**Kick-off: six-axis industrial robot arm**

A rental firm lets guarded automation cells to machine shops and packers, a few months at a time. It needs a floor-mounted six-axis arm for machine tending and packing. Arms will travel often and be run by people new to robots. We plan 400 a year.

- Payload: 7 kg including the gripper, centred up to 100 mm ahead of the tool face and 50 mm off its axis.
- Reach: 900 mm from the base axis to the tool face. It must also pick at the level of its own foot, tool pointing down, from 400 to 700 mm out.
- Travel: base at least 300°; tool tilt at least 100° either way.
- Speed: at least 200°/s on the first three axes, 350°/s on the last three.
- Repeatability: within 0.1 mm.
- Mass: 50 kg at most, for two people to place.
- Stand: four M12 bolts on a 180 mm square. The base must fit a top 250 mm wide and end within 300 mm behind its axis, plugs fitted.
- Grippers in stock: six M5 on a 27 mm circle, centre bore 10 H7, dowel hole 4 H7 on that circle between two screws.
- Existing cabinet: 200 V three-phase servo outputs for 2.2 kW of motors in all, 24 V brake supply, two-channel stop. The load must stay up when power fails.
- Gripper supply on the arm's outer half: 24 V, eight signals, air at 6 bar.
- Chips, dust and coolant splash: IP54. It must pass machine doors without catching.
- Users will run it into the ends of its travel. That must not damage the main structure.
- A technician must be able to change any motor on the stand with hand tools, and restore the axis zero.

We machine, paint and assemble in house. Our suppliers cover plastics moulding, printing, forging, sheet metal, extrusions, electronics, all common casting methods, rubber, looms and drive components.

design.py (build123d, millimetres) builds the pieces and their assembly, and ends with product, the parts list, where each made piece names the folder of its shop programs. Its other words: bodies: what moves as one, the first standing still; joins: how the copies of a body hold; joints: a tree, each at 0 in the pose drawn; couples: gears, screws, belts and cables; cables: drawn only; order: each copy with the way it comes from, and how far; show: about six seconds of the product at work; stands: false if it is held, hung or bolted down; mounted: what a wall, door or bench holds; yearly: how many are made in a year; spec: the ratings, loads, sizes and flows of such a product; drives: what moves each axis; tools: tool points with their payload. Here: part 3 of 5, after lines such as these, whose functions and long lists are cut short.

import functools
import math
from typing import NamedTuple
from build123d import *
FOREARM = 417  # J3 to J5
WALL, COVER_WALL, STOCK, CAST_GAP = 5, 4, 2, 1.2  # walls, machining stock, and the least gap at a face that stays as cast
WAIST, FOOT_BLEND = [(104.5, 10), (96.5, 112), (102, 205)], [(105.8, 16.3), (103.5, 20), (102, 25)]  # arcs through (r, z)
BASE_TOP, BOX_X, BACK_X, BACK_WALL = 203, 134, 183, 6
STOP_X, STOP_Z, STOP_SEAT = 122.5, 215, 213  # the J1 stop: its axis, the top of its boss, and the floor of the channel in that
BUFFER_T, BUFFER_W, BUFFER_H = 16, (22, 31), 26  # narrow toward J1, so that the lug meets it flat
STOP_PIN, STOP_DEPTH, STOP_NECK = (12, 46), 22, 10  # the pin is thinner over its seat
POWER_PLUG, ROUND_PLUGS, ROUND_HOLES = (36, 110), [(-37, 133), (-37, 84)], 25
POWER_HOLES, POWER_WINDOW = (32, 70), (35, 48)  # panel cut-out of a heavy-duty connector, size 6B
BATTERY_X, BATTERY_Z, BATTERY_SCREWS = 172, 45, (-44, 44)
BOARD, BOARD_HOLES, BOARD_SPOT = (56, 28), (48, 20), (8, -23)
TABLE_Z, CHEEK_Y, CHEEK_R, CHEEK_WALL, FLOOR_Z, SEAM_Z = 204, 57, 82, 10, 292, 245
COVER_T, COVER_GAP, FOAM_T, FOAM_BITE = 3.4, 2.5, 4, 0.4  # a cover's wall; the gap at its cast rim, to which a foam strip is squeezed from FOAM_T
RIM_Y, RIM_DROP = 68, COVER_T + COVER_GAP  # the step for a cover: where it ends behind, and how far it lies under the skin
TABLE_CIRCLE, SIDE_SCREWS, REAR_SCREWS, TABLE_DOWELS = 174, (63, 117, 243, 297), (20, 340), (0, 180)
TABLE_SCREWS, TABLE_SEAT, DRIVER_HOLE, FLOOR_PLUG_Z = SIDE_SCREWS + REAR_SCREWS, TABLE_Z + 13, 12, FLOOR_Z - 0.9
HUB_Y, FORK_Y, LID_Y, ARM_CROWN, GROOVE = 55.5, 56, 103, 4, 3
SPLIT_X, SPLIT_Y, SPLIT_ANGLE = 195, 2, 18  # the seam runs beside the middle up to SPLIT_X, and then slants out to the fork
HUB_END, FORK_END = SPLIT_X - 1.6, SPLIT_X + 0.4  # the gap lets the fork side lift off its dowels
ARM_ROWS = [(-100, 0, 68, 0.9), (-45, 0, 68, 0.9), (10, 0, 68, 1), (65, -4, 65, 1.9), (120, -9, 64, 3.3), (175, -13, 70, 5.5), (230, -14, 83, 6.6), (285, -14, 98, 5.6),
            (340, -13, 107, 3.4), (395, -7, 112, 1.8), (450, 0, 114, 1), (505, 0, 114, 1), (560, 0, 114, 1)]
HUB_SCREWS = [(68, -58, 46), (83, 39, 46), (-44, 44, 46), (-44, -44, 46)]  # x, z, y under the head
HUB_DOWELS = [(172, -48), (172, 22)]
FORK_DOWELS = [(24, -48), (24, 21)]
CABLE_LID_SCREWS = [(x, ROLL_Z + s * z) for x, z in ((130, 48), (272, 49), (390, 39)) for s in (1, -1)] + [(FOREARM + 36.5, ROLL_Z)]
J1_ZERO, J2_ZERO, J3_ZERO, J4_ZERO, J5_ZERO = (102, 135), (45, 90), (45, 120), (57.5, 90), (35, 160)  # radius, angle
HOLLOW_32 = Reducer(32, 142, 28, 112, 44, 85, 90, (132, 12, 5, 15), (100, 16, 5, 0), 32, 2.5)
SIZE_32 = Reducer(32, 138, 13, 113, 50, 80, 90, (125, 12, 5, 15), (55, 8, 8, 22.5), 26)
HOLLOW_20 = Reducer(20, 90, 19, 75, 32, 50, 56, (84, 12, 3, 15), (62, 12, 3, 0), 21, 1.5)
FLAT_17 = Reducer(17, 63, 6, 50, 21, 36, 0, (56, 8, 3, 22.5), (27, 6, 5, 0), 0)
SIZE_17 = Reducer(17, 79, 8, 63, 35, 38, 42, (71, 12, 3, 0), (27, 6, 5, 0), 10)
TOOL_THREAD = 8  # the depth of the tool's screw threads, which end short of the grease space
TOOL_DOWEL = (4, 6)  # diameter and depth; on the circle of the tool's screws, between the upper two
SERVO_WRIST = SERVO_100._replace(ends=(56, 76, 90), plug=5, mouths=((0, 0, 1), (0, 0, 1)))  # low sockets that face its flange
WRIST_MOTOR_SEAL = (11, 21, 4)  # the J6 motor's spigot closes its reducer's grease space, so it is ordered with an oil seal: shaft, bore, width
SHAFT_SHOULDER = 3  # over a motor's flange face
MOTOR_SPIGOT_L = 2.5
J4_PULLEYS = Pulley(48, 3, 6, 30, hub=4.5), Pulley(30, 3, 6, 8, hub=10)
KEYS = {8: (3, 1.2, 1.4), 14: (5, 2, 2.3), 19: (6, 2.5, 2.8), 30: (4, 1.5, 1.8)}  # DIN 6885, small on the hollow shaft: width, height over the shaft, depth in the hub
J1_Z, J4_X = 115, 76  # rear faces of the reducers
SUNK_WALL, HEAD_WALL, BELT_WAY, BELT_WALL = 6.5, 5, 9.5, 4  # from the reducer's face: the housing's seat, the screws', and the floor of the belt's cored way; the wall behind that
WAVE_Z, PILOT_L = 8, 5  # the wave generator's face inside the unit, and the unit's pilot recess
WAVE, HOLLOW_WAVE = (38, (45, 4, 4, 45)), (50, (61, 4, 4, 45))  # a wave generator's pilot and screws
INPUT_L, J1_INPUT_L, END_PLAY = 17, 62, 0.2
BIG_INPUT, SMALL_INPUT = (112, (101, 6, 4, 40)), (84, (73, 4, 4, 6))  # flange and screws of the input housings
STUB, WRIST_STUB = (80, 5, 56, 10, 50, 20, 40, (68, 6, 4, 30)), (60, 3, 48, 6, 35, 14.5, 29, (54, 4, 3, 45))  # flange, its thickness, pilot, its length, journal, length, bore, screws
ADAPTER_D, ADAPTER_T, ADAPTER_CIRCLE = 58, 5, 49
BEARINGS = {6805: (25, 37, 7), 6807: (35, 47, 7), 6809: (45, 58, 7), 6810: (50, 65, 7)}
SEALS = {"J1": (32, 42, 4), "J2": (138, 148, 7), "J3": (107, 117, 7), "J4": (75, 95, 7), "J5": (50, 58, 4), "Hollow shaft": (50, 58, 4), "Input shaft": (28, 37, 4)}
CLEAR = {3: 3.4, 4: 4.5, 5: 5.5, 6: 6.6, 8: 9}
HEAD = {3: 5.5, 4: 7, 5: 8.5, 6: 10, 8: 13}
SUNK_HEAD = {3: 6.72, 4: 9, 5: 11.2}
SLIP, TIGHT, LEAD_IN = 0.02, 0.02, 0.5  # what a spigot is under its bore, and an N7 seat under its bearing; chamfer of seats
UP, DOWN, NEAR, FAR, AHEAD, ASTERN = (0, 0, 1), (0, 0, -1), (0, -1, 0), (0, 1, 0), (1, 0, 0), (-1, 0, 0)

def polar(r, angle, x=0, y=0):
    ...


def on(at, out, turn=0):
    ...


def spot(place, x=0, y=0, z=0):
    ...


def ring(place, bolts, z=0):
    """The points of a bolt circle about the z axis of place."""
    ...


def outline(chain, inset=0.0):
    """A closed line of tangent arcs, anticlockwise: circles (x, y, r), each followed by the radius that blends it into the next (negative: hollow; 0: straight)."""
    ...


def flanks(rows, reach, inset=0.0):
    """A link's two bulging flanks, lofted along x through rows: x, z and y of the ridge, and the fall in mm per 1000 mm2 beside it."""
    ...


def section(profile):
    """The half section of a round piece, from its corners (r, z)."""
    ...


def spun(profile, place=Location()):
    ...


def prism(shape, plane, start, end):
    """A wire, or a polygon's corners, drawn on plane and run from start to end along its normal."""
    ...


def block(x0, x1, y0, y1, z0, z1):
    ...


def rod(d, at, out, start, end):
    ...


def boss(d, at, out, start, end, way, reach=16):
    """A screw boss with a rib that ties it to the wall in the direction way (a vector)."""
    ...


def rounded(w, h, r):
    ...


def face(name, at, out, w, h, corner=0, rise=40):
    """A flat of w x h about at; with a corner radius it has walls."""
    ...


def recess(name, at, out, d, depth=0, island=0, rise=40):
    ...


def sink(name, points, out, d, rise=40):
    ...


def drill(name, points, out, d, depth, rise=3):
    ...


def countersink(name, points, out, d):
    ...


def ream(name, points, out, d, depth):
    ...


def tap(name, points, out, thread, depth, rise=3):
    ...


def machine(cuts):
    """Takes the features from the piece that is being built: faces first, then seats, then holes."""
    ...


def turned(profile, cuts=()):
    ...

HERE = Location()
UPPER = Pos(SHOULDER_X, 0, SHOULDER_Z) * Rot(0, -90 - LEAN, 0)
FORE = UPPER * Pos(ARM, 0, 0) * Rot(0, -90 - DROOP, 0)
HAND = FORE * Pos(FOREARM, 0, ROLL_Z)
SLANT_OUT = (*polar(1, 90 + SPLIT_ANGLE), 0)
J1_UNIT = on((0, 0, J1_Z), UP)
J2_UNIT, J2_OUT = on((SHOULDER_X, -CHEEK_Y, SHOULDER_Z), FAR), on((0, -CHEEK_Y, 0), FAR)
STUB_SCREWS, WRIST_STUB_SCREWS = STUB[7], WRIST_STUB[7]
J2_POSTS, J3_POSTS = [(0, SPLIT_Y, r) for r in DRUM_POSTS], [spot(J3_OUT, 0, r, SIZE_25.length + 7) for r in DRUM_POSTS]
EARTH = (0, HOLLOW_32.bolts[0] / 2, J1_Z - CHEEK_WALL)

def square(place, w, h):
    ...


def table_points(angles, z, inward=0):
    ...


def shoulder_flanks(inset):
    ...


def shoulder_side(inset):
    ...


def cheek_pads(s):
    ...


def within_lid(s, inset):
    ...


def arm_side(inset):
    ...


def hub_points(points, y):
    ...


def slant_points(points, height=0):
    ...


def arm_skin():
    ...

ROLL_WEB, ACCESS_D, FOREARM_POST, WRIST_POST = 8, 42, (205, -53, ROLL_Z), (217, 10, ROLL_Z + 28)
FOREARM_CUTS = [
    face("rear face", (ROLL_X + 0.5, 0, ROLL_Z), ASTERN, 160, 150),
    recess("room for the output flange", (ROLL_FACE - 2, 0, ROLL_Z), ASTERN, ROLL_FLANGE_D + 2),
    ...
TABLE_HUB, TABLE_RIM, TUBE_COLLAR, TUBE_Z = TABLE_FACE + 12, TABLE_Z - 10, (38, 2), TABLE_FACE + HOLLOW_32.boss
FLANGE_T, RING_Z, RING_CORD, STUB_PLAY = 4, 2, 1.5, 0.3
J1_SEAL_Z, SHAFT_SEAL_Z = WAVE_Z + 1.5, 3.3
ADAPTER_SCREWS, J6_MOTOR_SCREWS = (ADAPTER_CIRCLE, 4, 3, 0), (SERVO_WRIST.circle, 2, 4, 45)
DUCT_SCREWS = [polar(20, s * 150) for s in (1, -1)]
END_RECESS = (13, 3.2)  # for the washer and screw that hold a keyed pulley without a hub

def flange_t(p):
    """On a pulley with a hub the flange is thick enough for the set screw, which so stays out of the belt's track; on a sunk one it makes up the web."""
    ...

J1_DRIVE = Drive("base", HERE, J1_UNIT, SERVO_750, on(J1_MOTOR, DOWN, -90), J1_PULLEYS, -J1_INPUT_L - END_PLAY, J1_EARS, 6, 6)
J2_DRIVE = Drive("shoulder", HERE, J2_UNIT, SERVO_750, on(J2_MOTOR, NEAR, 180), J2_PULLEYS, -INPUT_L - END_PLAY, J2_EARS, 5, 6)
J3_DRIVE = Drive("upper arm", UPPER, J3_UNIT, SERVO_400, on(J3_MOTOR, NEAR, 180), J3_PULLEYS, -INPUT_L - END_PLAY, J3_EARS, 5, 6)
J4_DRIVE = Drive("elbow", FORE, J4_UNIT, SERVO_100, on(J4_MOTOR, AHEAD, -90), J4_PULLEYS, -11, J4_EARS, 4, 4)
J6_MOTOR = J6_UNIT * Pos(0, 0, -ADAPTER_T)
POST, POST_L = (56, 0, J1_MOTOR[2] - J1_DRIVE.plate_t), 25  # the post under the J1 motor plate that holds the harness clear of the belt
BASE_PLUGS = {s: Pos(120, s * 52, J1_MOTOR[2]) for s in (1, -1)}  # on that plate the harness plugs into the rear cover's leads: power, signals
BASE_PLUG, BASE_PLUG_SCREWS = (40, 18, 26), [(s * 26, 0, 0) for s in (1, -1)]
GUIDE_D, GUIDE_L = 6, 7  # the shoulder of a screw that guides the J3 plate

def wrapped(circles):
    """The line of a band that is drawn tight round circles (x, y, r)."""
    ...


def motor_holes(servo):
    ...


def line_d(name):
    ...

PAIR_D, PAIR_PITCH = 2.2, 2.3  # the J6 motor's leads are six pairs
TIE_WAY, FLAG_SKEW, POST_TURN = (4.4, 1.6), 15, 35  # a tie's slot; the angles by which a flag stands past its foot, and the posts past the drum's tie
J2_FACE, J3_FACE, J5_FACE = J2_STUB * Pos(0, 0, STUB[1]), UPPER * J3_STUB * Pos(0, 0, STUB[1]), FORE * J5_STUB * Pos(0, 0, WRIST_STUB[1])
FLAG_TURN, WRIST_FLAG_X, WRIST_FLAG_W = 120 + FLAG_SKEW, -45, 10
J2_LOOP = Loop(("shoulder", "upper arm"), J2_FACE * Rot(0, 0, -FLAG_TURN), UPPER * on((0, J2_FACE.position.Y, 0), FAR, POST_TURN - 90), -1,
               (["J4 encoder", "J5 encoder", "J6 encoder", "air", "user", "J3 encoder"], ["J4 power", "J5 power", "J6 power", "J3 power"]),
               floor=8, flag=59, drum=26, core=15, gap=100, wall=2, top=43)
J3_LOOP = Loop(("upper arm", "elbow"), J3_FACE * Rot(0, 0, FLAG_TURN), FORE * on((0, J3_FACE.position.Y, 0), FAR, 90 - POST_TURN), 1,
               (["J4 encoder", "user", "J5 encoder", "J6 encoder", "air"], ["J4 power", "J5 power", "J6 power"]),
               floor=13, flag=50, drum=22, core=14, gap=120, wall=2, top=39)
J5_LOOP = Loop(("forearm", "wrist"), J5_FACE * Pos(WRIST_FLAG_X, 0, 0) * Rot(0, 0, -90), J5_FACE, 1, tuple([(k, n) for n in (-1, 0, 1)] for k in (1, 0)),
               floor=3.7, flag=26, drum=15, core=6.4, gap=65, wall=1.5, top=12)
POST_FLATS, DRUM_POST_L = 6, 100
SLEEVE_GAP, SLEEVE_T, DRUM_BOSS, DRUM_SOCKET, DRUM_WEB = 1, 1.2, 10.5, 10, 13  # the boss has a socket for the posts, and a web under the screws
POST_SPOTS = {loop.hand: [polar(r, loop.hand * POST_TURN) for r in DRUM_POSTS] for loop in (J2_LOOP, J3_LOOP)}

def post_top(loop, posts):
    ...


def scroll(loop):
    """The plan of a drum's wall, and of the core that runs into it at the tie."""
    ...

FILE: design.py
def cable_drum(loop, posts):
    """Screwed on two posts. Its sleeve turns freely in the stub, and keeps the lines off the steel."""
    r, end, rim, seat_z = STUB[6] / 2 - SLEEVE_GAP, -STUB[1] - STUB[5] - SLEEVE_GAP, loop.drum + loop.thickness, post_top(loop, posts)
    spots, turn = POST_SPOTS[loop.hand], loop.hand * POST_TURN
    with BuildPart() as piece:
        add(boss(DRUM_BOSS, (*spots[0], seat_z), UP, -DRUM_SOCKET, DRUM_WEB, (*polar(1, turn), 0), loop.drum)
            & rod(2 * loop.core - loop.wall, (loop.drum - loop.core, 0, 0), UP, 0, loop.top))
        extrude(Pos(0, 0, loop.floor) * scroll(loop), loop.top - loop.floor, dir=UP)
        revolve(section([(r - SLEEVE_T, end), (r, end), (r, SLEEVE_GAP), (loop.drum - loop.wall / 2, loop.floor - SLEEVE_T), (rim, loop.floor - SLEEVE_T), (rim, loop.floor),
                         (loop.drum - loop.wall, loop.floor), (r - SLEEVE_T, 1.5 * SLEEVE_GAP)]), Axis.Z)
        add(loop.tie_ways(loop.drum - 2 * loop.wall, rim + 1), mode=Mode.SUBTRACT)
        add(prism(wrapped([(*p, 0.6 * POST_FLATS) for p in spots]), Plane.XY, seat_z - DRUM_SOCKET, seat_z), mode=Mode.SUBTRACT)
        heads = [(*p, seat_z + DRUM_WEB) for p in spots]
        machine([sink("screw heads", heads, UP, HEAD[4] + 0.8), drill("screws", heads, UP, CLEAR[4], DRUM_WEB)])
    return piece.part


def make_shoulder_drum():
    return cable_drum(J2_LOOP, J2_POSTS)


def make_elbow_drum():
    return cable_drum(J3_LOOP, J3_POSTS)


CLIP_T, CLIP_W, CLIP_STEP, CLIP_DROP, CLIP_END = 1.5, 16, 43, 5.5, 90
# Each line has a slim in-line plug of its own, which stands on edge: its width and height, mated. The half that is drawn through the J4 tube is 1.4 less each way.
PLUG_L, LINE_PLUGS, PLUG_TIE, TIE_STAGGER = 24, {"power": (9.4, 14.4), "encoder": (7.4, 10.4), "user": (9.4, 10.4)}, 3, 5
PLUG_ROWS = {  # where a row begins across its support, and its lines; a tie holds two plugs at most
    "Outer signal": (-33.5, ["J6 encoder", "J5 encoder"]), "Inner signal": (-17.1, ["user", "J4 encoder"]),
    "Inner power": (2.7, ["J6 power"]), "Outer power": (13.7, ["J5 power", "J4 power"]), "Wrist": (-8.4, ["J6 power", "J6 encoder"])}
ELBOW_PLUG_ROWS = list(PLUG_ROWS)[:-1]
CLIP_FOOT = [(37, CLIP_W / 2), (37, 22), (23, 22), (23, -22), (37, -22), (37, -CLIP_W / 2)]
CLIP_HOLES = [polar(STUB_SCREWS[0] / 2, s * STUB_SCREWS[3]) for s in (1, -1)]


def kind_of(line):
    return line.split()[-1]


def plug_row(name):
    """The two sides of each line's plug, across the support."""
    y, sides = PLUG_ROWS[name][0], {}
    for line in PLUG_ROWS[name][1]:
        sides[line] = y, (y := y + LINE_PLUGS[kind_of(line)][0])
    return sides


def row_ends(name):
    sides = list(plug_row(name).values())
    return sides[0][0], sides[-1][1]


def forked_tongue():
    """A finger under each row of plugs."""
    sides, root, crotch, tip = [y for row in ELBOW_PLUG_ROWS for y in row_ends(row)], CLIP_STEP + CLIP_DROP + 6, CLIP_END - PLUG_L + 6, CLIP_END - 5
    slots = [p for a, b in zip(sides[1::2], sides[2::2]) for p in ((tip, a), (crotch, a), (crotch, b), (tip, b))]
    return [(root, -CLIP_W / 2), (root + 5, sides[0]), (tip - 4, sides[0]), *slots, (tip - 4, sides[-1]), (root + 5, sides[-1]), (root, CLIP_W / 2)]


def bracket_foot(end, turn=0):
    """Lies under two screws of a stub, and has a stem that runs along x."""
    with BuildSketch() as sheet:
        Polygon(*CLIP_FOOT, align=None, rotation=turn)
        with Locations((end, 0)):
            Rectangle(end - CLIP_HOLES[0][0], CLIP_W, align=(Align.MAX, Align.CENTER))
        with Locations(*[spot(Rot(0, 0, turn), *p) for p in CLIP_HOLES]):
            Circle(CLEAR[4] / 2, mode=Mode.SUBTRACT)
    return sheet.sketch


def loop_bracket(loop):
    """The fixed end of a loop is tied to its upright flag."""
    t, x = CLIP_T, loop.flag
    with BuildPart() as piece:
        extrude(bracket_foot(x - 2 * t, -loop.hand * FLAG_SKEW), t, dir=UP)
        with BuildSketch(Plane.XZ) as side:
            Polygon((x - 2 * t, 0), (x + t, 0), (x + t, loop.flag_top), (x, loop.flag_top), (x, t), (x - 2 * t, t), align=None)
            for corner, radius in (((x + t, 0), 2 * t), ((x, t), t)):
                fillet(side.vertices().sort_by_distance((*corner, 0))[0], radius)
        extrude(amount=CLIP_W / 2, both=True)
        add(loop.tie_ways(x, x + t)[0], mode=Mode.SUBTRACT)
    return piece.part


def make_cable_bracket():
    return loop_bracket(J2_LOOP)


def make_elbow_loop_bracket():
    return loop_bracket(J3_LOOP)


def make_elbow_bracket():
    """Its tongue steps down at 45 degrees, and carries the plugs under the J3 loop."""
    t, x, drop, start, root = CLIP_T, CLIP_STEP, CLIP_DROP, CLIP_STEP - 2 * CLIP_T, forked_tongue()[0][0]
    mitre = t * math.tan(math.pi / 8)
    corners = [(x, 0), (x + drop, -drop), (x + drop + mitre, t - drop), (x + mitre, t)]
    with BuildPart() as piece:
        extrude(bracket_foot(start), t, dir=UP)
        with BuildSketch(Plane.XZ) as side:
            Polygon((start, 0), *corners[:2], (root, -drop), (root, t - drop), *corners[2:], (start, t), align=None)
            for corner, radius in zip(corners, (t, 2 * t, t, 2 * t)):
                fillet(side.vertices().sort_by_distance((*corner, 0))[0], radius)
        extrude(amount=CLIP_W / 2, both=True)
        with BuildSketch(Plane.XY.offset(-drop)):
            Polygon(*forked_tongue(), align=None)
        extrude(amount=t)
    return piece.part


GUIDE_PLAN = [(0, 0, 32), 0, (-58, 21, 10), 0, (-58, -21, 10), 0]
GUIDE_RELIEF, GUIDE_NOTCH = [(-34, 22.5, 3), (-31, 36, 11.5)], 7.5  # round the fork's scallops, and round the boss of the last cover screw
GUIDE_T, GUIDE_WELL = 3.2, (48, 2)  # the well in which the drum and its tie turn: diameter and floor
SADDLE_SCREW, SADDLE_T, SADDLE_POST = 10, 3, (-8, 1)


def make_wrist_lead_guide():
    """Screwed to the wrist stub: a smooth floor for the J5 loop, over the heads of the stub's screws, with the flag for its fixed end."""
    loop, flag_at = J5_LOOP, J5_FACE.inverse() * J5_LOOP.flag_at
    seats, gauge = [(*p, GUIDE_WELL[1]) for p in DUCT_SCREWS], (*polar(J5_ZERO[0], -J5_ZERO[1]), GUIDE_T)
    with BuildPart() as piece:
        with BuildSketch():
            add(Face(outline(GUIDE_PLAN)))
            add([Face(wrapped([(x, s * y, r) for x, y, r in GUIDE_RELIEF])) for s in (1, -1)], mode=Mode.SUBTRACT)
            with Locations((CABLE_LID_SCREWS[-1][0] - FOREARM, 0)):
                Circle(GUIDE_NOTCH, mode=Mode.SUBTRACT)
        extrude(amount=GUIDE_T)
        add(flag_at * block(loop.flag, loop.flag + loop.wall, -WRIST_FLAG_W / 2, WRIST_FLAG_W / 2, GUIDE_T, loop.flag_top))
        add(flag_at * loop.tie_ways(loop.flag - 2 * loop.thickness, loop.flag + 3 * loop.wall)[0], mode=Mode.SUBTRACT)
        machine([recess("well", (0, 0, GUIDE_WELL[1]), UP, GUIDE_WELL[0]), recess("bore", (0, 0, 0), UP, WRIST_STUB[6]),
                 sink("stub screw heads", ring(HERE, WRIST_STUB_SCREWS), UP, HEAD[3] + 1.5), drill("zero plug", [gauge], UP, 9, GUIDE_T),
                 countersink("screws", seats, UP, SUNK_HEAD[3]), drill("screws", seats, UP, CLEAR[3], GUIDE_T)])
    return piece.part


def make_wrist_lead_clamp():
    """A saddle on the J6 motor's frame, with a post that carries the drum of the J5 loop. The saddle goes in through the stub."""
    loop, rise = J5_LOOP, J5_FACE.position.Y - SERVO_WRIST.side / 2
    side, floor = loop.drum - 2 * loop.core, rise + loop.floor
    flat_half = math.sqrt(2) * frame_corner(SERVO_WRIST) - SERVO_WRIST.side / 2 + 0.3
    with BuildPart() as piece:
        with BuildSketch(Plane.YZ.offset(PAIR_PITCH)):
            Polygon(*[(s * y, z) for s in (1, -1) for y, z in ((flat_half, 0), (flat_half + 2, -2), (flat_half + 3.5, -2), (flat_half + 3.5, SADDLE_T))[::s]], align=None)
        extrude(amount=WRIST_STUB[6] / 2)
        Cylinder(WRIST_STUB[6] / 2 - 0.5, 4 * SADDLE_T, mode=Mode.INTERSECT)
        add(block(PAIR_PITCH, PAIR_PITCH + SADDLE_T, *SADDLE_POST, SADDLE_T, rise + loop.top))
        extrude(Pos(0, 0, floor) * scroll(loop), loop.top - loop.floor, dir=UP)
        add(rod(2 * loop.drum, (0, 0, floor), UP, 0, loop.wall) - block(side - 1.5 * loop.thickness, loop.drum, -loop.thickness, loop.drum, 0, 2 * floor))
        add([Pos(0, 0, rise) * way for way in loop.tie_ways(loop.drum - 2 * loop.wall, loop.drum + 1)], mode=Mode.SUBTRACT)
        machine([drill("screw", [(SADDLE_SCREW, 0, SADDLE_T)], UP, CLEAR[3], SADDLE_T)])
    return piece.part


# Battery tray and board
TRAY_T, TRAY_R, TRAY_BEND, PACK, TIE_X = 3, 2, 20, (29, 50.5, 14.5), 4
SHELF, PACK_TOP = (-26, -2), TRAY_BEND + TRAY_T - PACK[0]  # the pack lies on its side, under the level of the J1 motor plate
TRAY = [(SHELF[0], TRAY_BEND), (SHELF[0], 13), (-50, 8), (-50, -8), (-21, -16), (-21, -38), (37, -38), (50, -8), (50, 8), (26, TRAY_BEND - 1),
        (SHELF[1], TRAY_BEND - 1), (SHELF[1], TRAY_BEND)]
BOARD_SCREWS = square(Pos(*BOARD_SPOT, TRAY_T), *BOARD_HOLES)
TRAY_HOLES = [tap("board screws", BOARD_SCREWS, UP, 3, TRAY_T + 1.5)]


def battery_tray_face(corners):
    with BuildSketch() as sheet:
        Polygon(*corners, align=None)
        with Locations(*[(x, 0) for x in BATTERY_SCREWS]):
            Circle(CLEAR[4] / 2, mode=Mode.SUBTRACT)
        with Locations((TIE_X, PACK_TOP - 1.4)):
            SlotCenterToCenter(4.5, 3, mode=Mode.SUBTRACT)
    return sheet.sketch


def make_battery_tray():
    """Carries the battery board, and the battery pack on a folded shelf."""
    t = TRAY_T
    with BuildPart() as piece:
        extrude(battery_tray_face(TRAY), t, dir=UP)
        with BuildSketch(Plane.YZ.offset(SHELF[0])) as side:
            Polygon((TRAY_BEND - 1, 0), (TRAY_BEND + 2 * t, 0), (TRAY_BEND + 2 * t, t + PACK[2]), (TRAY_BEND + t, t + PACK[2]), (TRAY_BEND + t, t),
                    (TRAY_BEND - 1, t), align=None)
            for corner, radius in (((TRAY_BEND + 2 * t, 0), TRAY_R + t), ((TRAY_BEND + t, t), TRAY_R)):
                fillet(side.vertices().sort_by_distance((*corner, 0))[0], radius)
        extrude(amount=SHELF[1] - SHELF[0])
        machine(TRAY_HOLES)
    return piece.part


BOARD_T, SPACER, PIN_PITCH = 1.6, 3, 2.5
BOARD_PLUGS = [(-15, -4.5), (-3, -4.5), (11, -4.5)]  # pin 1 of the side-entry sockets: pack, next pack, encoders


def make_battery_board():
    with BuildPart() as piece:
        with BuildSketch():
            Rectangle(*BOARD)
            with GridLocations(*BOARD_HOLES, 2, 2):
                Circle(1.6, mode=Mode.SUBTRACT)
        extrude(amount=BOARD_T)
    return piece.part


# The J1 stop. The shoulder's lug meets the rubber buffer a degree past either end of the range. The pin in it holds the drive's peak torque (2.7 kN);
# in a crash its neck bends, at 5.6 kN, well before pedestal or lug yields, and it is renewed.
PIN_R = STOP_PIN[0] / 2 + TIGHT
PIN = [(0, 0), (PIN_R - LEAD_IN, 0), (PIN_R, 1.5), (PIN_R, STOP_DEPTH - 2), (STOP_NECK / 2, STOP_DEPTH), (STOP_NECK / 2, STOP_PIN[1] - LEAD_IN),
       (STOP_NECK / 2 - LEAD_IN, STOP_PIN[1]), (0, STOP_PIN[1])], []


def make_stop_pin():
    return turned(*PIN)


def make_stop_buffer():
    x, (inner, outer) = BUFFER_T / 2, BUFFER_W
    with BuildPart() as piece:
        with BuildSketch() as plan:
            Polygon((-x, -inner / 2), (x, -outer / 2), (x, outer / 2), (-x, inner / 2), align=None)
            fillet(plan.vertices(), 2)
        extrude(amount=BUFFER_H)
        fillet(piece.edges().group_by(Axis.Z)[-1], 1)
        Cylinder(STOP_NECK / 2 + 0.05, STOP_PIN[1] - STOP_DEPTH, align=(Align.CENTER, Align.CENTER, Align.MIN), mode=Mode.SUBTRACT)
    return piece.part



RUN = 0.05  # the gap drawn between the rings of a unit's own bearings
J5_SHAFT_END = -6


def roller_track(unit, gap):
    """The crossed roller bearing between a reducer's output and its housing, from the front inward."""
    r, front = unit.output / 2 + gap, unit.length - (0.5 if unit is SIZE_17 else 3)
    z, v = (front + unit.hub) / 2, min(4, (front - unit.hub) / 2 - 0.8)
    return [(r, front), (r, z + v), (r + v, z), (r, z - v)]


def zero_flat(d, width, depth):
    """Flats on the top edges of J6's housing and output; they lie parallel at its zero."""
    return face("zero flat", (0, -d / 2, SIZE_17.length - depth), UP, 20, 2 * width, rise=3)


def housing_holes(unit):
    thread = unit.bolts[2]
    if unit.size > 20:
        return [tap("flange", ring(HERE, unit.bolts), DOWN, thread, min(unit.flange_t, 13))]
    holes = [drill("flange", ring(HERE, unit.bolts), DOWN, CLEAR[thread], unit.flange_t)]
    if unit.size == 17:
        holes.append(sink("heads", ring(HERE, unit.bolts, unit.flange_t - 3 if unit.pilot else 3), UP if unit.pilot else DOWN, 6, rise=4))
    return holes + [tap("adapter", ring(HERE, ADAPTER_SCREWS), DOWN, 3, 6), zero_flat(unit.drum, 1, 2.5)] * (unit is SIZE_17)


def output_holes(unit):
    """On the tool face the bore 10 H7 centres a tool, and a dowel hole H7 under the zero flat clocks it."""
    depth = TOOL_THREAD if unit is SIZE_17 else unit.length - unit.hub - 1
    holes = [tap("output", ring(HERE, unit.out_bolts, unit.length), UP, unit.out_bolts[2], depth)]
    if unit is SIZE_17:
        holes += [zero_flat(unit.output, 1, 0.5), ream("tool dowel", [(0, -unit.out_bolts[0] / 2, unit.length)], UP, *TOOL_DOWEL)]
    return holes


def wave_of(unit):
    return HOLLOW_WAVE if unit.boss else WAVE


def wave_holes(unit):
    if unit is FLAT_17:
        return [tap("shaft end", [(0, 0, J5_SHAFT_END)], DOWN, 4, 8)]
    return [tap("input", ring(HERE, wave_of(unit)[1], WAVE_Z), DOWN, 4, 7.5)] * (unit.size > 20)


def reducer_rear(unit):
    """A housing's rear, from the inside: closed round an input shaft of its own, or open with a pilot recess."""
    pilot, shaft = unit.pilot / 2, J4_PULLEYS[0].bore / 2 + 2.5 + RUN
    return {HOLLOW_20: [(shaft, PILOT_L), (shaft, -10), (pilot - 0.5, -10), (pilot - SLIP / 2, -9.5), (pilot - SLIP / 2, 0)],
            FLAT_17: [(6 + RUN, PILOT_L), (6 + RUN, 0)]}.get(unit, [(pilot, PILOT_L), (pilot, LEAD_IN), (pilot + LEAD_IN, 0)])


def hat_track(unit, r):
    """The crossed roller bearing round a hat type's gear, from the front inward."""
    z = (unit.flange_t + PILOT_L + 2) / 2
    return [(r, z + 2), (r + 2, z), (r, z - 2)]


def hat_housing(unit):
    """The outer ring of the bearing, and the flexspline whose brim it holds."""
    r, flange, brim, top = unit.drum / 2 + RUN, (unit.flange - SLIP) / 2, PILOT_L + 1, unit.length - 6
    return turned(reducer_rear(unit) + [(flange, 0), (flange, unit.flange_t), (r, unit.flange_t)] + hat_track(unit, r)
                  + [(r, brim), (unit.cup, brim), (unit.cup, top), (unit.cup - 0.6, top), (unit.cup - 0.6, PILOT_L)], housing_holes(unit))


def circular_spline(unit):
    """A hat type's output: the inner ring of the bearing, with the rigid gear and the front cover."""
    r, pilot, top, teeth = unit.drum / 2, (unit.output - SLIP) / 2, unit.length + unit.boss, unit.cup + 0.1
    bore = J4_PULLEYS[0].bore / 2 + RUN if unit is HOLLOW_20 else unit.bore / 2
    return turned([(bore, top), (pilot - 0.3, top), (pilot, top - 0.3), (pilot, unit.length), (r - 1.5, unit.length), (r, unit.length - 2)] + hat_track(unit, r)
                  + [(r, PILOT_L + 2), (teeth, PILOT_L + 2), (teeth, unit.length - 5), (bore, unit.length - 5)], output_holes(unit))


def reducer_housing(unit):
    """Circular spline, and the outer ring of the output bearing."""
    track, teeth, room, rear = roller_track(unit, RUN), unit.cup + 0.1, max(unit.cup, unit.output / 2) + 1, reducer_rear(unit)
    drum, flange, mesh = (unit.drum - SLIP) / 2, (unit.flange - SLIP) / 2, min(WAVE_Z + 10, unit.hub - 1.5)
    return turned(rear + [(flange, 0), (flange, unit.flange_t - 0.3), (flange - 0.3, unit.flange_t), (drum, unit.flange_t), (drum, track[0][1] - 0.5),
                          (drum - 0.5, track[0][1])] + track
                  + [(track[0][0], unit.hub + 0.3), (room, unit.hub + 0.3), (room, mesh), (teeth, mesh), (teeth, PILOT_L)], housing_holes(unit))


def flexspline(unit):
    """The flexible cup, with the output hub that it drives."""
    r, bore = (unit.output - SLIP) / 2, unit.bore / 2
    return turned([(bore, unit.length), (r - 0.3, unit.length), (r, unit.length - 0.3)] + roller_track(unit, -SLIP / 2)[1:]
                  + [(r, unit.hub), (unit.cup, unit.hub), (unit.cup, PILOT_L + 0.5), (unit.cup - 0.6, PILOT_L + 0.5), (unit.cup - 0.6, unit.hub - 1),
                     (bore, unit.hub - 1)], output_holes(unit))


def key(shaft, start, end):
    return block(shaft / 2 - 1, shaft / 2 + KEYS[shaft][1], -KEYS[shaft][0] / 2, KEYS[shaft][0] / 2, start, end)


def wave_generator(unit):
    r, top = unit.cup - 0.6 - RUN, unit.length - 6 if unit.boss else min(WAVE_Z + 10, unit.hub - 1.5)
    disc, pilot = [(r, WAVE_Z), (r, top)], wave_of(unit)[0] / 2
    if unit is HOLLOW_20:  # its hollow shaft runs right through, in the unit's own bearings and seals
        p, bore, front, shoulder = J4_PULLEYS[0], unit.bore / 2, unit.length + 1, J4_DRIVE.shoulder
        shaft, end = p.bore / 2, shoulder - p.hub - p.face
        return turned(disc + [(shaft, top), (shaft, front), (bore, front), (bore, end), (shaft - SLIP, end), (shaft - SLIP, shoulder), (shaft + 2.5, shoulder),
                              (shaft + 2.5, WAVE_Z)]) + key(p.bore, end + 1, shoulder - 0.5)
    if unit is FLAT_17:
        return turned(disc + [(0, top), (0, J5_SHAFT_END), (4 - SLIP, J5_SHAFT_END), (4 - SLIP, 0), (6, 0), (6, WAVE_Z)], wave_holes(unit)) + key(8, J5_SHAFT_END, -0.5)
    if unit is SIZE_17:
        end = SERVO_WRIST.shaft_l - ADAPTER_T
        return turned(disc + [(1.7, top), (1.7, end), (4, end), (4, WAVE_Z)]) - block(0, 4 + KEYS[8][2], -1.5, 1.5, 0, end)
    return turned(disc + [(unit.bore / 2 + 1, top), (unit.bore / 2 + 1, WAVE_Z + 2), (pilot, WAVE_Z + 2), (pilot, WAVE_Z)], wave_holes(unit))


def frame_corner(servo):
    return servo.circle / 2 - HEAD[servo.thread] / 2 - 0.5


def motor_body(servo, start, end):
    """The eight-sided frame, its corners cut back for the flange screws."""
    corner = frame_corner(servo)
    return block(-servo.side / 2, servo.side / 2, -servo.side / 2, servo.side / 2, -end, -start) & Rot(0, 0, 45) * block(-corner, corner, -corner, corner, -200, 0)


def sockets(servo):
    """The middles of the outer faces of a motor's power socket and encoder socket."""
    return (servo.side / 2 + servo.plug, 0, -servo.ends[0]), (servo.cap / 2 + servo.plug + 2, 0, -servo.ends[1] - servo.side / 8 - 1)


def mouth_of(servo, k):
    """Where the lead enters the power socket (0) or the encoder socket (1)."""
    at, way = Vector(sockets(servo)[k]), servo.mouths[k]
    return at if way == AHEAD else at + Vector(way) * servo.side / 8 - Vector(max(servo.plug / 2, 2.6), 0, 0)


def socket(servo, k, foot):
    """A socket with a keyed mouth."""
    half, (x, _, z) = servo.side / 8, sockets(servo)[k]
    r = 0.75 * half if servo.mouths[k] == AHEAD else max(0.4 * servo.plug, 2.2)
    keyed = rod(2 * r, (0, 0, 0), UP, -1.5, 1) - block(-9, 9, 0.8 * r, 9, -2, 2)
    return block(foot, x, -half, half, z - half, z + half) - on(mouth_of(servo, k), servo.mouths[k]) * keyed


@functools.cache
def motor_stator(servo):
    half, length, bore, core = servo.side / 2, servo.ends[0], servo.shaft / 2 + RUN, servo.side / 4 + 0.5
    with BuildPart() as piece:
        add(block(-half, half, -half, half, -servo.flange_t, 0) & rod(servo.circle + HEAD[servo.thread] + 1, (0, 0, 0), UP, -20, 0))
        add([motor_body(servo, servo.flange_t, length), rod(servo.pilot - SLIP, (0, 0, 0), UP, 0, MOTOR_SPIGOT_L)])
        add([socket(servo, 0, half + 0.05), block(half - 1, half + 1, -half / 4, half / 4, -length, half / 4 - length)])
        add(spun([(0, 5), (bore + 1.5, 5), (bore + 1.5, -12), (core, -12), (core, 6 - length), (bore, 6 - length), (bore, -length - 1), (0, -length - 1)]), mode=Mode.SUBTRACT)
        if servo is SERVO_WRIST:
            _, gland, width = WRIST_MOTOR_SEAL
            add(rod(gland, (0, 0, 0), UP, MOTOR_SPIGOT_L - width, MOTOR_SPIGOT_L), mode=Mode.SUBTRACT)
        machine([drill("flange", [(*p, 0) for p in motor_holes(servo)], UP, CLEAR[servo.thread], servo.flange_t), *FRAME_SCREW * (servo is SERVO_WRIST)])
    return piece.part


SHAFT_SCREW = [tap("shaft end", [(0, 0, SERVO_WRIST.shaft_l)], UP, 3, 6)]
FRAME_SCREW = [tap("lead clamp", [(SERVO_WRIST.side / 2, 0, SADDLE_SCREW - J6_MOTOR.position.X)], AHEAD, 3, 6.5)]


@functools.cache
def motor_rotor(servo):
    r, core, back = (servo.shaft - SLIP) / 2, servo.side / 4, 6.2 - servo.ends[0]
    profile = [(0, servo.shaft_l), (r - 0.5, servo.shaft_l), (r, servo.shaft_l - 0.5), (r, SHAFT_SHOULDER), (r + 1.5, SHAFT_SHOULDER), (r + 1.5, -12.2), (core, -12.2),
               (core, back), (r, back), (r, -servo.ends[1] - 6), (0, -servo.ends[1] - 6)]
    return turned(profile, SHAFT_SCREW * (servo is SERVO_WRIST)) + key(servo.shaft, SHAFT_SHOULDER + 0.5, servo.shaft_l - 1)


@functools.cache
def motor_brake(servo):
    return motor_body(servo, *servo.ends[:2]) - rod(servo.shaft + 2 * RUN, (0, 0, 0), UP, -200, 0)


@functools.cache
def motor_encoder(servo):
    r, bore, (_, front, back) = servo.cap / 2, servo.shaft / 2 + RUN, servo.ends
    return spun([(bore, -front), (r, -front), (r, 2 - back), (r - 2, -back), (0, -back), (0, -front - 7), (bore, -front - 7)]) + socket(servo, 1, r - 3)


def belt(drive):
    """From the motor along x."""
    far, near = drive.pulleys
    def band(t):
        return prism(outline([(0, 0, near.r + t), 0, (drive.span, 0, far.r + t), 0]), Plane.XY, -near.belt / 2, near.belt / 2)
    return band(near.form.back) - band(0.01)


def belt_name(drive):
    far, near = drive.pulleys
    length = 2 * drive.span + near.pitch * (far.teeth + near.teeth) / 2 + (far.r - near.r) ** 2 / drive.span
    return f"timing belt HTD {round(length / near.pitch) * near.pitch}-{near.pitch}M-{near.belt}" + ", high-torque grade" * (drive is J2_DRIVE)


@functools.cache
def bearing_ring(number, outer):
    bore, outside, width = BEARINGS[number]
    split_r = bore / 2 + 0.16 * (outside - bore)
    a, b = (split_r + 0.4, outside / 2) if outer else (bore / 2, split_r)
    c = 0.3
    return spun([(a, 0), (b - c, 0), (b, c), (b, width - c), (b - c, width), (a, width)] if outer else [(a + c, 0), (b, 0), (b, width), (a + c, width),
        (a, width - c), (a, c)])


def lip_seal(d, outside, w):
    a, b = d / 2, outside / 2
    return spun([(b, 0), (b, w), (a + 1, w), (a, w - 1.5), (a, w - 2.5), (a + 1.2, w - 2.5), (a + 1.6, w - 1.5), (b - 1.5, w - 1.5), (b - 1.5, 0)])


def sealing_cap(d):
    """Shuts a flexspline's bore, so that the grease stays in."""
    r = d / 2 + 0.3
    return spun([(0, 0), (r, 0), (r, -3.3), (r - 0.7, -4), (r - 1.7, -4), (r - 1.7, -1.2), (0, -1.2)])


def felt_strip():
    """Wipes the gap of J1, squeezed from 1.5 to 1."""
    r = WAIST[2][0] - WALL + 0.5
    return spun([(r, 0), (r + 3, 0), (r + 3, 1.5), (r, 1.5)])


def cover_foam(s):
    """The strip that is stuck under the rim of a shoulder cover and along its lower edges, and comes off with it."""
    skin = (shoulder_flanks(0.3) & shoulder_side(0.3) & within_lid(s, -FOAM_BITE)) - shoulder_flanks(RIM_DROP + FOAM_BITE)
    cover, middle = within_lid(s, COVER_GAP) - shoulder_flanks(COVER_T), shoulder_flanks(COVER_T) & shoulder_side(COVER_T)
    return (skin - middle - cover).cut(*[rod(10.2, p, (0, s, 0), -STOCK, 14) for p in cheek_pads(s)])


def seam_sealant():
    """The bead between the ends of hub side and fork side."""
    return (arm_skin() & block(HUB_END, FORK_END, SPLIT_Y, 100, -100, 100)) - (arm_side(WALL) & flanks(ARM_ROWS, 95, WALL))


def o_ring(bore):
    return Solid.make_torus((bore + RING_CORD) / 2, RING_CORD / 2)


@functools.cache
def round_plug(length):
    """A flanged socket with its cable plug screwed on."""
    nut = length - 14
    with BuildPart() as piece:
        revolve(section([(0, -8), (10.8, -8), (10.8, 0), (13, 0), (13, 7), (14.5, 7), (14.5, 22), (13.5, 24), (13.5, 29), (12.3, 31), (11.5, nut), (13, nut),
                         (13, length - 2), (11, length), (7, length), (7, nut + 2), (0, nut + 2)]), Axis.Z)
        with BuildSketch():
            RectangleRounded(33, 33, 3)
            with GridLocations(ROUND_HOLES, ROUND_HOLES, 2, 2):
                Circle(CLEAR[3] / 2, mode=Mode.SUBTRACT)
        extrude(amount=3)
        with BuildSketch(Plane.XY.offset(nut)):
            RegularPolygon(14.2, 8, rotation=22.5)
            with PolarLocations(13.5, 8, 22.5):  # the ribs of the gland nut
                Circle(1.6)
            Circle(10, mode=Mode.SUBTRACT)
        extrude(amount=11)
    return piece.part


def power_plug():
    """A bulkhead housing with its hood, whose gland points down and back."""
    gland = on((0, -28, 54), (0, -0.94, 0.34))
    with BuildPart() as piece:
        with BuildSketch():
            RectangleRounded(43, 80, 3)
            with GridLocations(*POWER_HOLES, 2, 2):
                Circle(CLEAR[4] / 2, mode=Mode.SUBTRACT)
        extrude(amount=4)
        add([prism(rounded(POWER_WINDOW[0] - 1, POWER_WINDOW[1] - 1, 5), Plane.XY, -8, 0), prism(rounded(42, 60, 4), Plane.XY, 4, 68)])
        fillet(piece.edges().group_by(Axis.Z)[-1], 3)
        add(spun([(0, -6), (11, -6), (11, 42), (8, 47), (6, 47), (6, 36), (0, 36)], gland))
        add([prism([polar(14, a) for a in range(30, 390, 60)], Plane(gland), start, end) for start, end in ((12, 17), (27, 40))])
    return piece.part


def air_coupling():
    """Seven self-closing push-in ports for 4 mm tube, fed by one from behind, on a thread M20 x 1.5."""
    ports = [(0, 0)] + [polar(9, a) for a in range(0, 360, 60)]
    with BuildPart() as piece:
        add([rod(20, (0, 0, 0), UP, -9, 0), prism([polar(14.5, a) for a in range(15, 375, 30)], Plane.XY, 0, 10)])
        add([rod(8, (*p, 0), UP, 10, 14) for p in ports])
        add([rod(4, (*p, 0), UP, 2, 15) for p in ports], mode=Mode.SUBTRACT)
    return piece.part

def purge_valve():
    """A push-in valve with its shut-off knob, on a thread M5. It lets clean air into the arm, against dust."""
    with BuildPart() as piece:
        add([rod(5, (0, 0, 0), UP, -4, 0), prism([polar(5.2, a) for a in range(0, 360, 60)], Plane.XY, 0, 2), rod(7.6, (0, 0, 0), UP, 2, 7)])
        add([rod(10.5, (0, 0, 8), AHEAD, -5, 12), rod(6.5, (0, 0, 8), FAR, -12, 12)])
        add(rod(6, (0, 0, 8), AHEAD, 4, 14), mode=Mode.SUBTRACT)
    return piece.part


def blanking_plug():
    r = ACCESS_D / 2
    return spun([(0, 1), (r + 1.5, 1), (r + 1.5, 0), (r + 0.1, 0), (r + 0.1, -6), (r - 0.8, -7), (r - 2, -7), (r - 2, -1), (0, -1)])


def battery_pack():
    w, h, t = PACK
    with BuildPart() as piece:
        with BuildSketch(Plane.XZ):
            SlotOverall(w, t)
        extrude(amount=h / 2, both=True)
        fillet(piece.edges().filter_by(lambda e: abs(abs(e.center().Y) - h / 2) < 0.01), 2.1)
    return piece.part


def cable_tie(circles):
    """Drawn tight round circles (x, y, r)."""
    return prism(wrapped([(x, y, r + 1) for x, y, r in circles]), Plane.XY, -1.8, 1.8) - prism(wrapped(circles), Plane.XY, -2, 2)


def tie_post():
    """A stud M4, and a slot for the tie near the other end."""
    return (rod(10, (0, 0, 0), UP, 0, POST_L) + rod(4, (0, 0, 0), UP, -6, 0)) - block(-2.2, 2.2, -6, 6, POST_L - 3.6, POST_L - 2)


POST_THREAD = [tap("drum screw", [(0, 0, DRUM_POST_L)], UP, 4, 9)]


def drum_post():
    """A hexagon stand-off with a stud M4."""
    with BuildPart() as piece:
        add([prism([polar(POST_FLATS / math.sqrt(3), a) for a in range(0, 360, 60)], Plane.XY, 0, DRUM_POST_L), rod(4, (0, 0, 0), UP, -6, 0)])
        machine(POST_THREAD)
    return piece.part


def loop_tie(loop, x, wall, top):
    """Round the bands, whose inner side lies at x, and round the two faces of the wall that they lie against."""
    lines = [(x + loop.place(name)[0], loop.floor + loop.place(name)[1], line_d(name) / 2) for band in loop.bands for name in band]
    return cable_tie(lines + [(side, z, 0.05) for side in wall for z in (loop.floor, top)])


def flag_tie(loop):
    return loop_tie(loop, loop.flag - loop.thickness, (loop.flag, loop.flag + CLIP_T), loop.flag_top)


def drum_tie(loop):
    hollow = 2 / (loop.core - loop.wall)  # the tie bridges the hollow side of the wall
    return loop_tie(loop, loop.drum, (loop.drum - loop.wall - hollow, loop.drum), loop.floor + loop.height)


def base_plug():
    """Both halves of a keyed connector, mated; the lower has two ears, one for a stud and one for a screw."""
    length, width, height = BASE_PLUG
    with BuildPart() as piece:
        with BuildSketch():
            SlotCenterToCenter(2 * BASE_PLUG_SCREWS[0][0], 10)
            with Locations(*BASE_PLUG_SCREWS):
                Circle(CLEAR[3] / 2, mode=Mode.SUBTRACT)
        extrude(amount=2)
        add([prism(rounded(length, width, 2), Plane.XY, 0, height / 2), prism(rounded(length - 2, width - 2, 2), Plane.XY, height / 2, height)])
    return piece.part


def inline_plug(kind):
    """Both halves of a keyed wire-to-wire connector, mated, lying along x."""
    width, height = LINE_PLUGS[kind]
    return block(-PLUG_L / 4, PLUG_L / 2, -width / 2, width / 2, 0, height) + block(-PLUG_L / 2, 0, 0.7 - width / 2, width / 2 - 0.7, 0.7, height - 0.7)


def plug_tie(name):
    """Round a row of plugs, and the finger of the bracket or the head of the post that they stand on."""
    under = [(s * 5, -2) for s in (1, -1)] if name == "Wrist" else [(y, -CLIP_T) for y in row_ends(name)]
    corners = [(y, z) for line, sides in plug_row(name).items() for y in sides for z in (0, LINE_PLUGS[kind_of(line)][1])]
    return cable_tie([(y, z, 0.05) for y, z in corners + under])


def small_plug(d):
    r = d / 2
    return spun([(0, 1.5), (r + 1.5, 1.5), (r + 1.5, 0), (r + 0.1, 0), (r + 0.1, -4), (r - 0.4, -5), (0, -5)])


def guide_screw():
    """Its shoulder stands on z = 0."""
    r, top = GUIDE_D / 2, GUIDE_L + 4.5
    screw = spun([(0, -9.5), (2.5, -9.5), (2.5, 0), (r, 0), (r, GUIDE_L), (r + 2, GUIDE_L), (r + 2, top), (0, top)])
    return screw - prism([polar(1.7, a) for a in range(0, 360, 60)], Plane.XY, top - 2.5, top + 1)


def washer(bore, outside, t):
    return spun([(bore / 2, 0), (outside / 2, 0), (outside / 2, t), (bore / 2, t)])


def spacer():
    return spun([(1.6, 0), (3, 0), (3, SPACER), (1.6, SPACER)])


def ring_terminal():
    return prism(outline([(0, 0, 4), 0, (9, 0, 2), 0]), Plane.XY, 0, 0.8) + rod(3.6, (0, 0, 1.8), AHEAD, 8, 15) - rod(4.3, (0, 0, 0), UP, -1, 2)


@functools.cache
def standard(name):
    """A screw, washer or dowel by its standard name."""
    norm, size = name.split()
    d, length = (*[float(v) for v in size.lstrip("M").split("x")], 0)[:2]
    r, c = d / 2, d / 10
    if norm == "ISO7089":
        return washer(*WASHERS[d])
    if norm == "ISO2338":
        return spun([(0, 0), (r - c, 0), (r, c), (r, length - c), (r - c, length), (0, length)])
    head = {"ISO4762": [(r, 0), (HEAD[d] / 2, 0), (HEAD[d] / 2, d - c), (HEAD[d] / 2 - c, d)],
            "ISO7380": [(r, 0), (0.95 * d, 0), (0.95 * d, c), (0.7 * d, 0.4 * d), (0.4 * d, 0.55 * d)],
            "ISO10642": [(r, -0.62 * d), (1.115 * d, 0)], "ISO4026": [(r, 0)]}[norm]
    top, key_r = head[-1][1], d * (0.45 if norm == "ISO4762" else 0.3)
    return spun([(0, -length), (r - c, -length), (r, c - length), *head, (0, top)]) - prism([polar(key_r, a) for a in range(0, 360, 60)], Plane.XY,
        top - 0.45 * d, top + 1)


WASHERS = {4: (4.3, 9, 0.8), 5: (5.3, 10, 1), 6: (6.4, 12, 1.6)}
CLAMP_WASHER, END_WASHER, GUIDE_SPRING = (5.3, 15, 2), (4.3, 12, 1), (6.4, 12, GUIDE_L - J3_DRIVE.plate_t)  # the wave washer is squeezed from 1.6 to 1, and drawn flat


# Where every copy goes. Each step of the assembly places its copies and says how they come in.

PLACES, BODIES, JOINS, COUPLES, STANDARD = {}, {"base": []}, [], [], {}


def toward(frame, way):
    return [round(v, 6) for v in Vector(spot(frame, *way)) - frame.position]


def copy(name, body, place):
    PLACES.setdefault(name, []).append(place)
    BODIES.setdefault(body, []).append(f"{name}-{len(PLACES[name])}")
    return BODIES[body][-1]


def put(copies, frame=None, *moves):
    """moves: the way out of its place, in frame."""
    step = {"put": copies if isinstance(copies, list) else [copies]}
    if len(moves) == 1:
        step.update({"from": toward(frame, Vector(moves[0]).normalized()), "travel": Vector(moves[0]).length})
    elif moves:
        step["path"] = [toward(frame, move) for move in moves]
    return step


def fit(name, body, place, travel=None):
    """One copy, which comes along its own z axis."""
    return put(copy(name, body, place), place, *[(0, 0, travel)] * bool(travel))


def joined(step, to, how):
    JOINS.extend([c, to, how] for c in step["put"])
    return step


def pressed(step, into):
    return joined(step, into, "press")


def tied(name, body, place, to):
    return joined({"put": [copy(name, body, place)], "in_place": "tied"}, to, "tie")


def sealed(name, body, place, to):
    """A bead that is gunned into a seam."""
    return joined({"put": [copy(name, body, place)], "in_place": "poured"}, to, "glue")


def group(name, steps, frame, *moves):
    return [{"group": name, "steps": steps}, put("@" + name, frame, *moves)]


def fasten(name, size, body, frame, points, out, travel=120, *further):
    STANDARD[name] = size
    return put([copy(name, body, frame * on(p, out)) for p in points], frame, tuple(Vector(out) * travel), *further)


def moved(points, way, by):
    return [tuple(Vector(p) + Vector(way) * by) for p in points]


def reducer_parts(size):
    """The three parts of a strain wave unit: housing, output, input."""
    return [f"{part} {size}" for part in ("Reducer housing", "Circular spline" if "hat" in size else "Flexspline", "Wave generator")]


def reducer(size, link, output, rotor, place, turned_to=None):
    return [copy(*part) for part in zip(reducer_parts(size), (link, output, rotor), (place, turned_to or place, place))]


def geared(joint, ratio, unit):
    COUPLES.append({"follows": f"{joint} input", "drive": joint, "ratio": ratio, "between": [unit[2], unit[1]], "unit": True})
    return unit


MOTORS = {}


def motor(joint, size, link, rotor, place):
    parts = [copy(f"Motor {part} {size}", rotor if part == "rotor" else link, place) for part in ("stator", "rotor", "brake", "encoder")]
    MOTORS[joint] = parts[:2]
    return parts


def bearing(number, inner, outer, place, travel, shaft, housing):
    rings = [copy(f"Bearing {number} inner ring", inner, place), copy(f"Bearing {number} outer ring", outer, place)]
    JOINS.extend([[rings[0], shaft, "press"], [rings[1], housing, "press"]])  # the inner ring is a push fit, which comes off by hand
    return put(rings, place, (0, 0, travel))


def screws(name, d, length, *where, norm="ISO4762"):
    return fasten(f"{name} M{d}x{length}", f"{norm} M{d}x{length}", *where)


def set_screw(body, place, p):
    d = p.form.set_screw
    return screws("Pulley set screw", d, d + 2, body, place, [(p.bore / 2 + KEYS[p.bore][1] + d + 2, 0, -flange_t(p) / 2)], AHEAD, 40, norm="ISO4026")


WHEELS = {}


def driven_pulley(joint, drive, travel):
    p, body, place = drive.pulleys[0], f"{joint} input", drive.frame * drive.driven_at
    step = put(copy(f"{joint} reducer pulley", body, place), drive.frame * drive.unit_at, (0, 0, -travel))
    WHEELS[joint] = step["put"][0]
    if p.screws:
        return [step, screws("Pulley screw", p.screws[2], 12 if p.boss < 0 else 16, body, place, ring(HERE, p.screws, -flange_t(p)), DOWN)]
    if p.hub:
        return [step, set_screw(body, place, p)]
    floor = place * on((0, 0, END_RECESS[1] - p.form.flange), DOWN)
    return [step, fit("End washer", body, floor, 30), fasten("End screw", "ISO7380 M4x8", body, floor, [(0, 0, END_WASHER[2])], UP)]


def motor_on_plate(joint, size, drive, *moves):
    """Motor, plate and pulley are put together on the bench, and go in as one."""
    at, servo, body, p = drive.frame * drive.servo_at, drive.servo, f"{joint} motor", drive.pulleys[1]
    length = {6: 16, 5: 12, 4: 8}[servo.thread]
    mount = [fit(f"{joint} motor plate", drive.link, at, 50),
             fasten(f"Motor screw M{servo.thread}", f"ISO4762 M{servo.thread}x{length}", drive.link, at, [(*h, -servo.flange_t) for h in motor_holes(servo)], DOWN, 140)]
    wheel = [fit(f"{joint} motor pulley", body, at * drive.wheel_at, 50), set_screw(body, at * drive.wheel_at, p)]
    WHEELS[body] = wheel[0]["put"][0]
    steps = [put(motor(joint, size, drive.link, body, at)), *(mount + wheel if p.hub > flange_t(p) else wheel + mount)]  # the plate hides a short hub's set screw
    if drive is J1_DRIVE:
        steps += [fasten("Joint plug stud", "ISO4026 M3x8", "base", place, moved(BASE_PLUG_SCREWS[1:], UP, 2.5), UP, 140) for place in BASE_PLUGS.values()]
    return [*group(f"{joint} motor unit", steps, drive.frame, *moves), *plate_screws(drive)]


def plate_screws(drive):
    at, d = drive.frame * drive.servo_at, drive.thread
    behind = drive.seen(drive.ears[0]).Z > 1  # the pads lie beyond the plate, so its screws come from the motor's side
    way, seats = DOWN if behind else UP, [(*tuple(drive.seen(p))[:2], 0 if behind else drive.plate_t) for p in drive.ears]
    if drive is J3_DRIVE:
        return [put([copy(name, drive.link, at * on(p, way)) for p in points], at, (0, 0, -150))
                for name, points in (("Guide spring washer", seats), ("Guide screw", moved(seats, UP, drive.plate_t)))]
    return [fasten(f"Washer M{d}", f"ISO7089 M{d}", drive.link, at, seats, way, 150),
            fasten(f"Motor plate screw M{d}", f"ISO4762 M{d}x{16 if d > 4 else 10}", drive.link, at, moved(seats, way, WASHERS[d][2]), way, 150)]


def belt_on(joint, drive, *moves):
    """Without moves, the belt bends on its way in."""
    band = copy(f"{joint} belt", drive.link, drive.frame * drive.servo_at * drive.wheel_at * Pos(0, 0, drive.pulleys[1].face / 2) * Rot(0, 0, drive.pull))
    COUPLES.append({"follows": f"{joint} motor", "drive": f"{joint} input", "between": [WHEELS[f"{joint} motor"], WHEELS[joint]], "belt": band})
    return put(band, drive.frame, *moves) if moves else {"put": [band], "in_place": "wound"}


def wave_screws(joint, drive, unit):
    return fasten("Wave generator screw", "ISO10642 M4x10", f"{joint} input", drive.frame * drive.unit_at, ring(HERE, wave_of(unit)[1], WAVE_Z - 4), DOWN, 130)


def capped(unit, parts, body, place, z):
    return pressed(fit(f"Sealing cap {unit.bore}", body, place * Pos(0, 0, z), 30), parts[1])


def housing_on_shaft(joint, drive, unit, lid, number, seal, shaft, wall):
    """The housing with its O-ring, seal and two bearings; and, once its spigot has centred the reducer, the reducer's screws."""
    at, link, body, width = drive.frame * drive.unit_at, drive.link, f"{joint} input", BEARINGS[number][2]
    housing, (heads, length) = copy(f"{joint} input housing", link, at), (HEAD_WALL, 14) if wall == SUNK_WALL else (wall, 20)
    steps = [put(housing), bearing(number, body, link, at * Pos(0, 0, -1 - width), 30, shaft, housing),
             bearing(number, body, link, at * Pos(0, 0, drive.shoulder + END_PLAY), -30, shaft, housing),
             pressed(fit(f"{seal} seal", link, at * on((0, 0, SHAFT_SEAL_Z), DOWN), -30), housing),
             {"put": [copy(f"O-ring {unit.pilot - 3}", link, at * Pos(0, 0, RING_Z))], "in_place": "opened"}]
    return [*group(f"{joint} input unit", steps, at, (0, 0, -130)),
            fasten("Input housing screw", "ISO10642 M4x10", link, at, ring(HERE, lid[1], -wall - FLANGE_T), DOWN),
            screws("Reducer screw", 5, length, link, at, ring(HERE, unit.bolts, -heads), DOWN, 140)]


def zero_plugged(link, frame, at, into):
    return pressed(fit("Zero plug", link, frame * on(at, FAR), 80), into)


def idle_stub(link, at, brackets):
    """A stub, and the brackets that two of its screws hold each, with the angles at which they stand."""
    clip, (circle, _, _, first) = at * Pos(0, 0, STUB[1]), STUB_SCREWS
    heads = [(*polar(circle / 2, a), CLIP_T * any(math.cos(math.radians(a - turn)) > 0.5 for turn in brackets.values())) for a in range(first, 360, 60)]
    steps = [put(copy(name, link, clip * Rot(0, 0, turn)), clip, *UNDER_RIM * (turn == 0), (0, 0, 100)) for name, turn in brackets.items()]
    return [fit("Arm stub", link, at, 100), *steps, fasten("Stub screw", "ISO4762 M4x14", link, clip, heads, UP)]


def drum_on_posts(name, loop, frame, posts):
    """The posts are screwed into the link through the stub."""
    link, heads = loop.links[1], [(*p, post_top(loop, posts) + DRUM_WEB) for p in POST_SPOTS[loop.hand]]
    return [*[fit("Drum post", link, frame * on(p, FAR), 140) for p in posts], fit(name, link, loop.drum_at, 100),
            fasten("Drum screw", "ISO4762 M4x20", link, loop.drum_at, heads, UP)]


def tied_loop(loop, on_flag, flag, on_drum, drum):
    return [tied(on_flag, loop.links[0], loop.flag_at * Plane.XZ.location, flag), tied(on_drum, loop.links[1], loop.drum_at * Plane.XZ.location, drum)]


def plug_at(row, line):
    return (WRIST_PLUGS_AT if row == "Wrist" else ELBOW_PLUGS_AT) * Pos(0, sum(plug_row(row)[line]) / 2, 0)


def tied_plugs(row, link, at, support):
    plugs = [copy(f"{kind_of(line).capitalize()} line plug", link, plug_at(row, line)) for line in plug_row(row)]
    tie = tied(f"{row} tie", link, at * Pos(PLUG_TIE - TIE_STAGGER * ("Outer" in row), 0, 0) * Plane.YZ.location, support)
    for plug in plugs:
        joined(tie, plug, "tie")
    return [put(plug, at, *UNDER_RIM * (row != "Wrist"), (0, 0, 60)) for plug in plugs] + [tie]


ELBOW_PLUGS_AT, UNDER_RIM = J3_FACE * Pos(CLIP_END - PLUG_L / 2, 0, CLIP_T - CLIP_DROP), [(0, 0, 10), (-20, 0, 0)]
WRIST_PLUGS_AT = FORE * on(WRIST_POST, FAR) * Pos(-PLUG_TIE, 0, POST_L)
SADDLE_AT = HAND * on((0, SERVO_WRIST.side / 2, 0), FAR)


def dowels(d, length, proud, body, frame, points, out, into):
    return pressed(fasten(f"Dowel {d}", f"ISO2338 {d}x{length}", body, frame, moved(points, out, proud - length), out, 40), into)


def round_socket(name, link, at):
    return [fit(name, link, at, 60), fasten("Socket screw M3", "ISO4762 M3x8", link, at, square(Pos(0, 0, 3), ROUND_HOLES, ROUND_HOLES), UP)]


def turntable_steps():
    shaft = [fit("Hollow input shaft", "J1 input", J1_UNIT), pressed(fit("J1 seal", "J1 input", on((0, 0, J1_Z + J1_SEAL_Z), DOWN), -30), "Hollow input shaft-1")]
    return [put(geared("J1", 81, reducer("32 hat", "base", "shoulder", "J1 input", J1_UNIT))),
            joined(fit("J1 cable tube", "shoulder", Pos(0, 0, TUBE_Z), 150), "Circular spline 32 hat-1", "glue"), fit("Turntable", "shoulder", HERE, 60),
            fasten("J1 output screw", "ISO4762 M5x20", "shoulder", HERE, ring(J1_UNIT, HOLLOW_32.out_bolts, TABLE_HUB - J1_Z), UP),
            *group("hollow shaft with seal", shaft, HERE, (0, 0, -130)), wave_screws("J1", J1_DRIVE, HOLLOW_32)]


def shoulder_steps():
    """The J2 motor goes in from below; then the shoulder is set on the turntable with its dowels."""
    bench = [fit("Shoulder", "shoulder", HERE), *motor_on_plate("J2", "750 W", J2_DRIVE, (0, 0, -8), (-2, 0, -4), (0, 0, -90)),
             dowels(5, 14, 7, "shoulder", HERE, table_points(TABLE_DOWELS, TABLE_Z), DOWN, "Shoulder-1")]
    return [*group("shoulder with J2 motor", bench, HERE, (0, 0, 60)),
            *[fasten("Turntable screw", "ISO4762 M6x25", "shoulder", HERE, [(x, y, z)], UP, 25.2, *[(-1.8, math.copysign(4.2, y), 0)] * (x > 0), (0, 0, 29), (0, y, 0))
              for x, y, z in table_points(SIDE_SCREWS, TABLE_SEAT)],
            fasten("Turntable screw", "ISO4762 M6x25", "shoulder", HERE, table_points(REAR_SCREWS, TABLE_SEAT), UP),
            pressed(put([copy("Floor plug", "shoulder", Pos(p)) for p in table_points(REAR_SCREWS, FLOOR_PLUG_Z)], HERE, (0, 0, 30)), "Shoulder-1")]


EARTH_AT, POST_WAY, FOREARM_TIE = on(EARTH, DOWN, -40), POST[2] - POST_L - 9.3, spot(Pos(FOREARM_POST), y=POST_L + 5.6)


def waist_steps():
    return [fit("Pedestal", "base", HERE), fit("Earth terminal", "base", EARTH_AT, 120), fasten("Earth screw", "ISO4762 M4x8", "base", EARTH_AT, [(0, 0, 0.8)], UP),
            joined(fit("Felt strip", "base", Pos(0, 0, BASE_TOP), 40), "Pedestal-1", "glue"),
            *group("turntable with J1 reducer", turntable_steps(), HERE, (0, 0, 200)),
            *housing_on_shaft("J1", J1_DRIVE, HOLLOW_32, BIG_INPUT, 6809, "Hollow shaft", "Hollow input shaft-1", CHEEK_WALL), *driven_pulley("J1", J1_DRIVE, 80),
            *motor_on_plate("J1", "750 W", J1_DRIVE, (140, 0, 0)), belt_on("J1", J1_DRIVE),
            fit("Tie post", "base", on(POST, DOWN), 60),
            pressed(fit("Stop pin", "base", Pos(STOP_X, 0, STOP_SEAT - STOP_DEPTH), 30), "Pedestal-1"),
            joined(fit("Stop buffer", "base", Pos(STOP_X, 0, STOP_SEAT), 30), "Stop pin-1", "glue")]


def arm_steps():
    body, hub = "upper arm", UPPER * on((0, HUB_Y - 8, 0), FAR)
    unit = geared("J2", -100, reducer("32", "shoulder", body, "J2 input", J2_UNIT, UPPER * J2_OUT))
    return [fit("Upper arm", body, UPPER), pressed(fit("J2 seal", body, UPPER * on((0, SEALS["J2"][2] - HUB_Y, 0), NEAR), 40), "Upper arm-1"),
            *group("J2 reducer with cap", [put(unit), capped(SIZE_32, unit, body, UPPER * J2_OUT, SIZE_32.length - 1)], HERE, (0, -120, 0)),
            fasten("Output screw M8", "ISO4762 M8x20", body, UPPER, ring(J2_OUT, SIZE_32.out_bolts, CHEEK_Y + SPLIT_Y), FAR),
            *motor_on_plate("J3", "400 W", J3_DRIVE, (0, 170, 0)),
            dowels(4, 10, 4, body, UPPER, hub_points(HUB_DOWELS, SPLIT_Y), FAR, "Upper arm-1"),
            dowels(4, 10, 3, body, UPPER, slant_points(FORK_DOWELS), SLANT_OUT, "Upper arm-1"),
            put(copy("Hub side", body, UPPER), UPPER, (0, 120, 0)),
            fasten("Hub side screw", "ISO4762 M6x55", body, UPPER, hub_points(HUB_SCREWS, HUB_SCREWS[0][2]), FAR),
            bearing(6810, "shoulder", body, hub, 40, "Arm stub-1", "Hub side-1")]
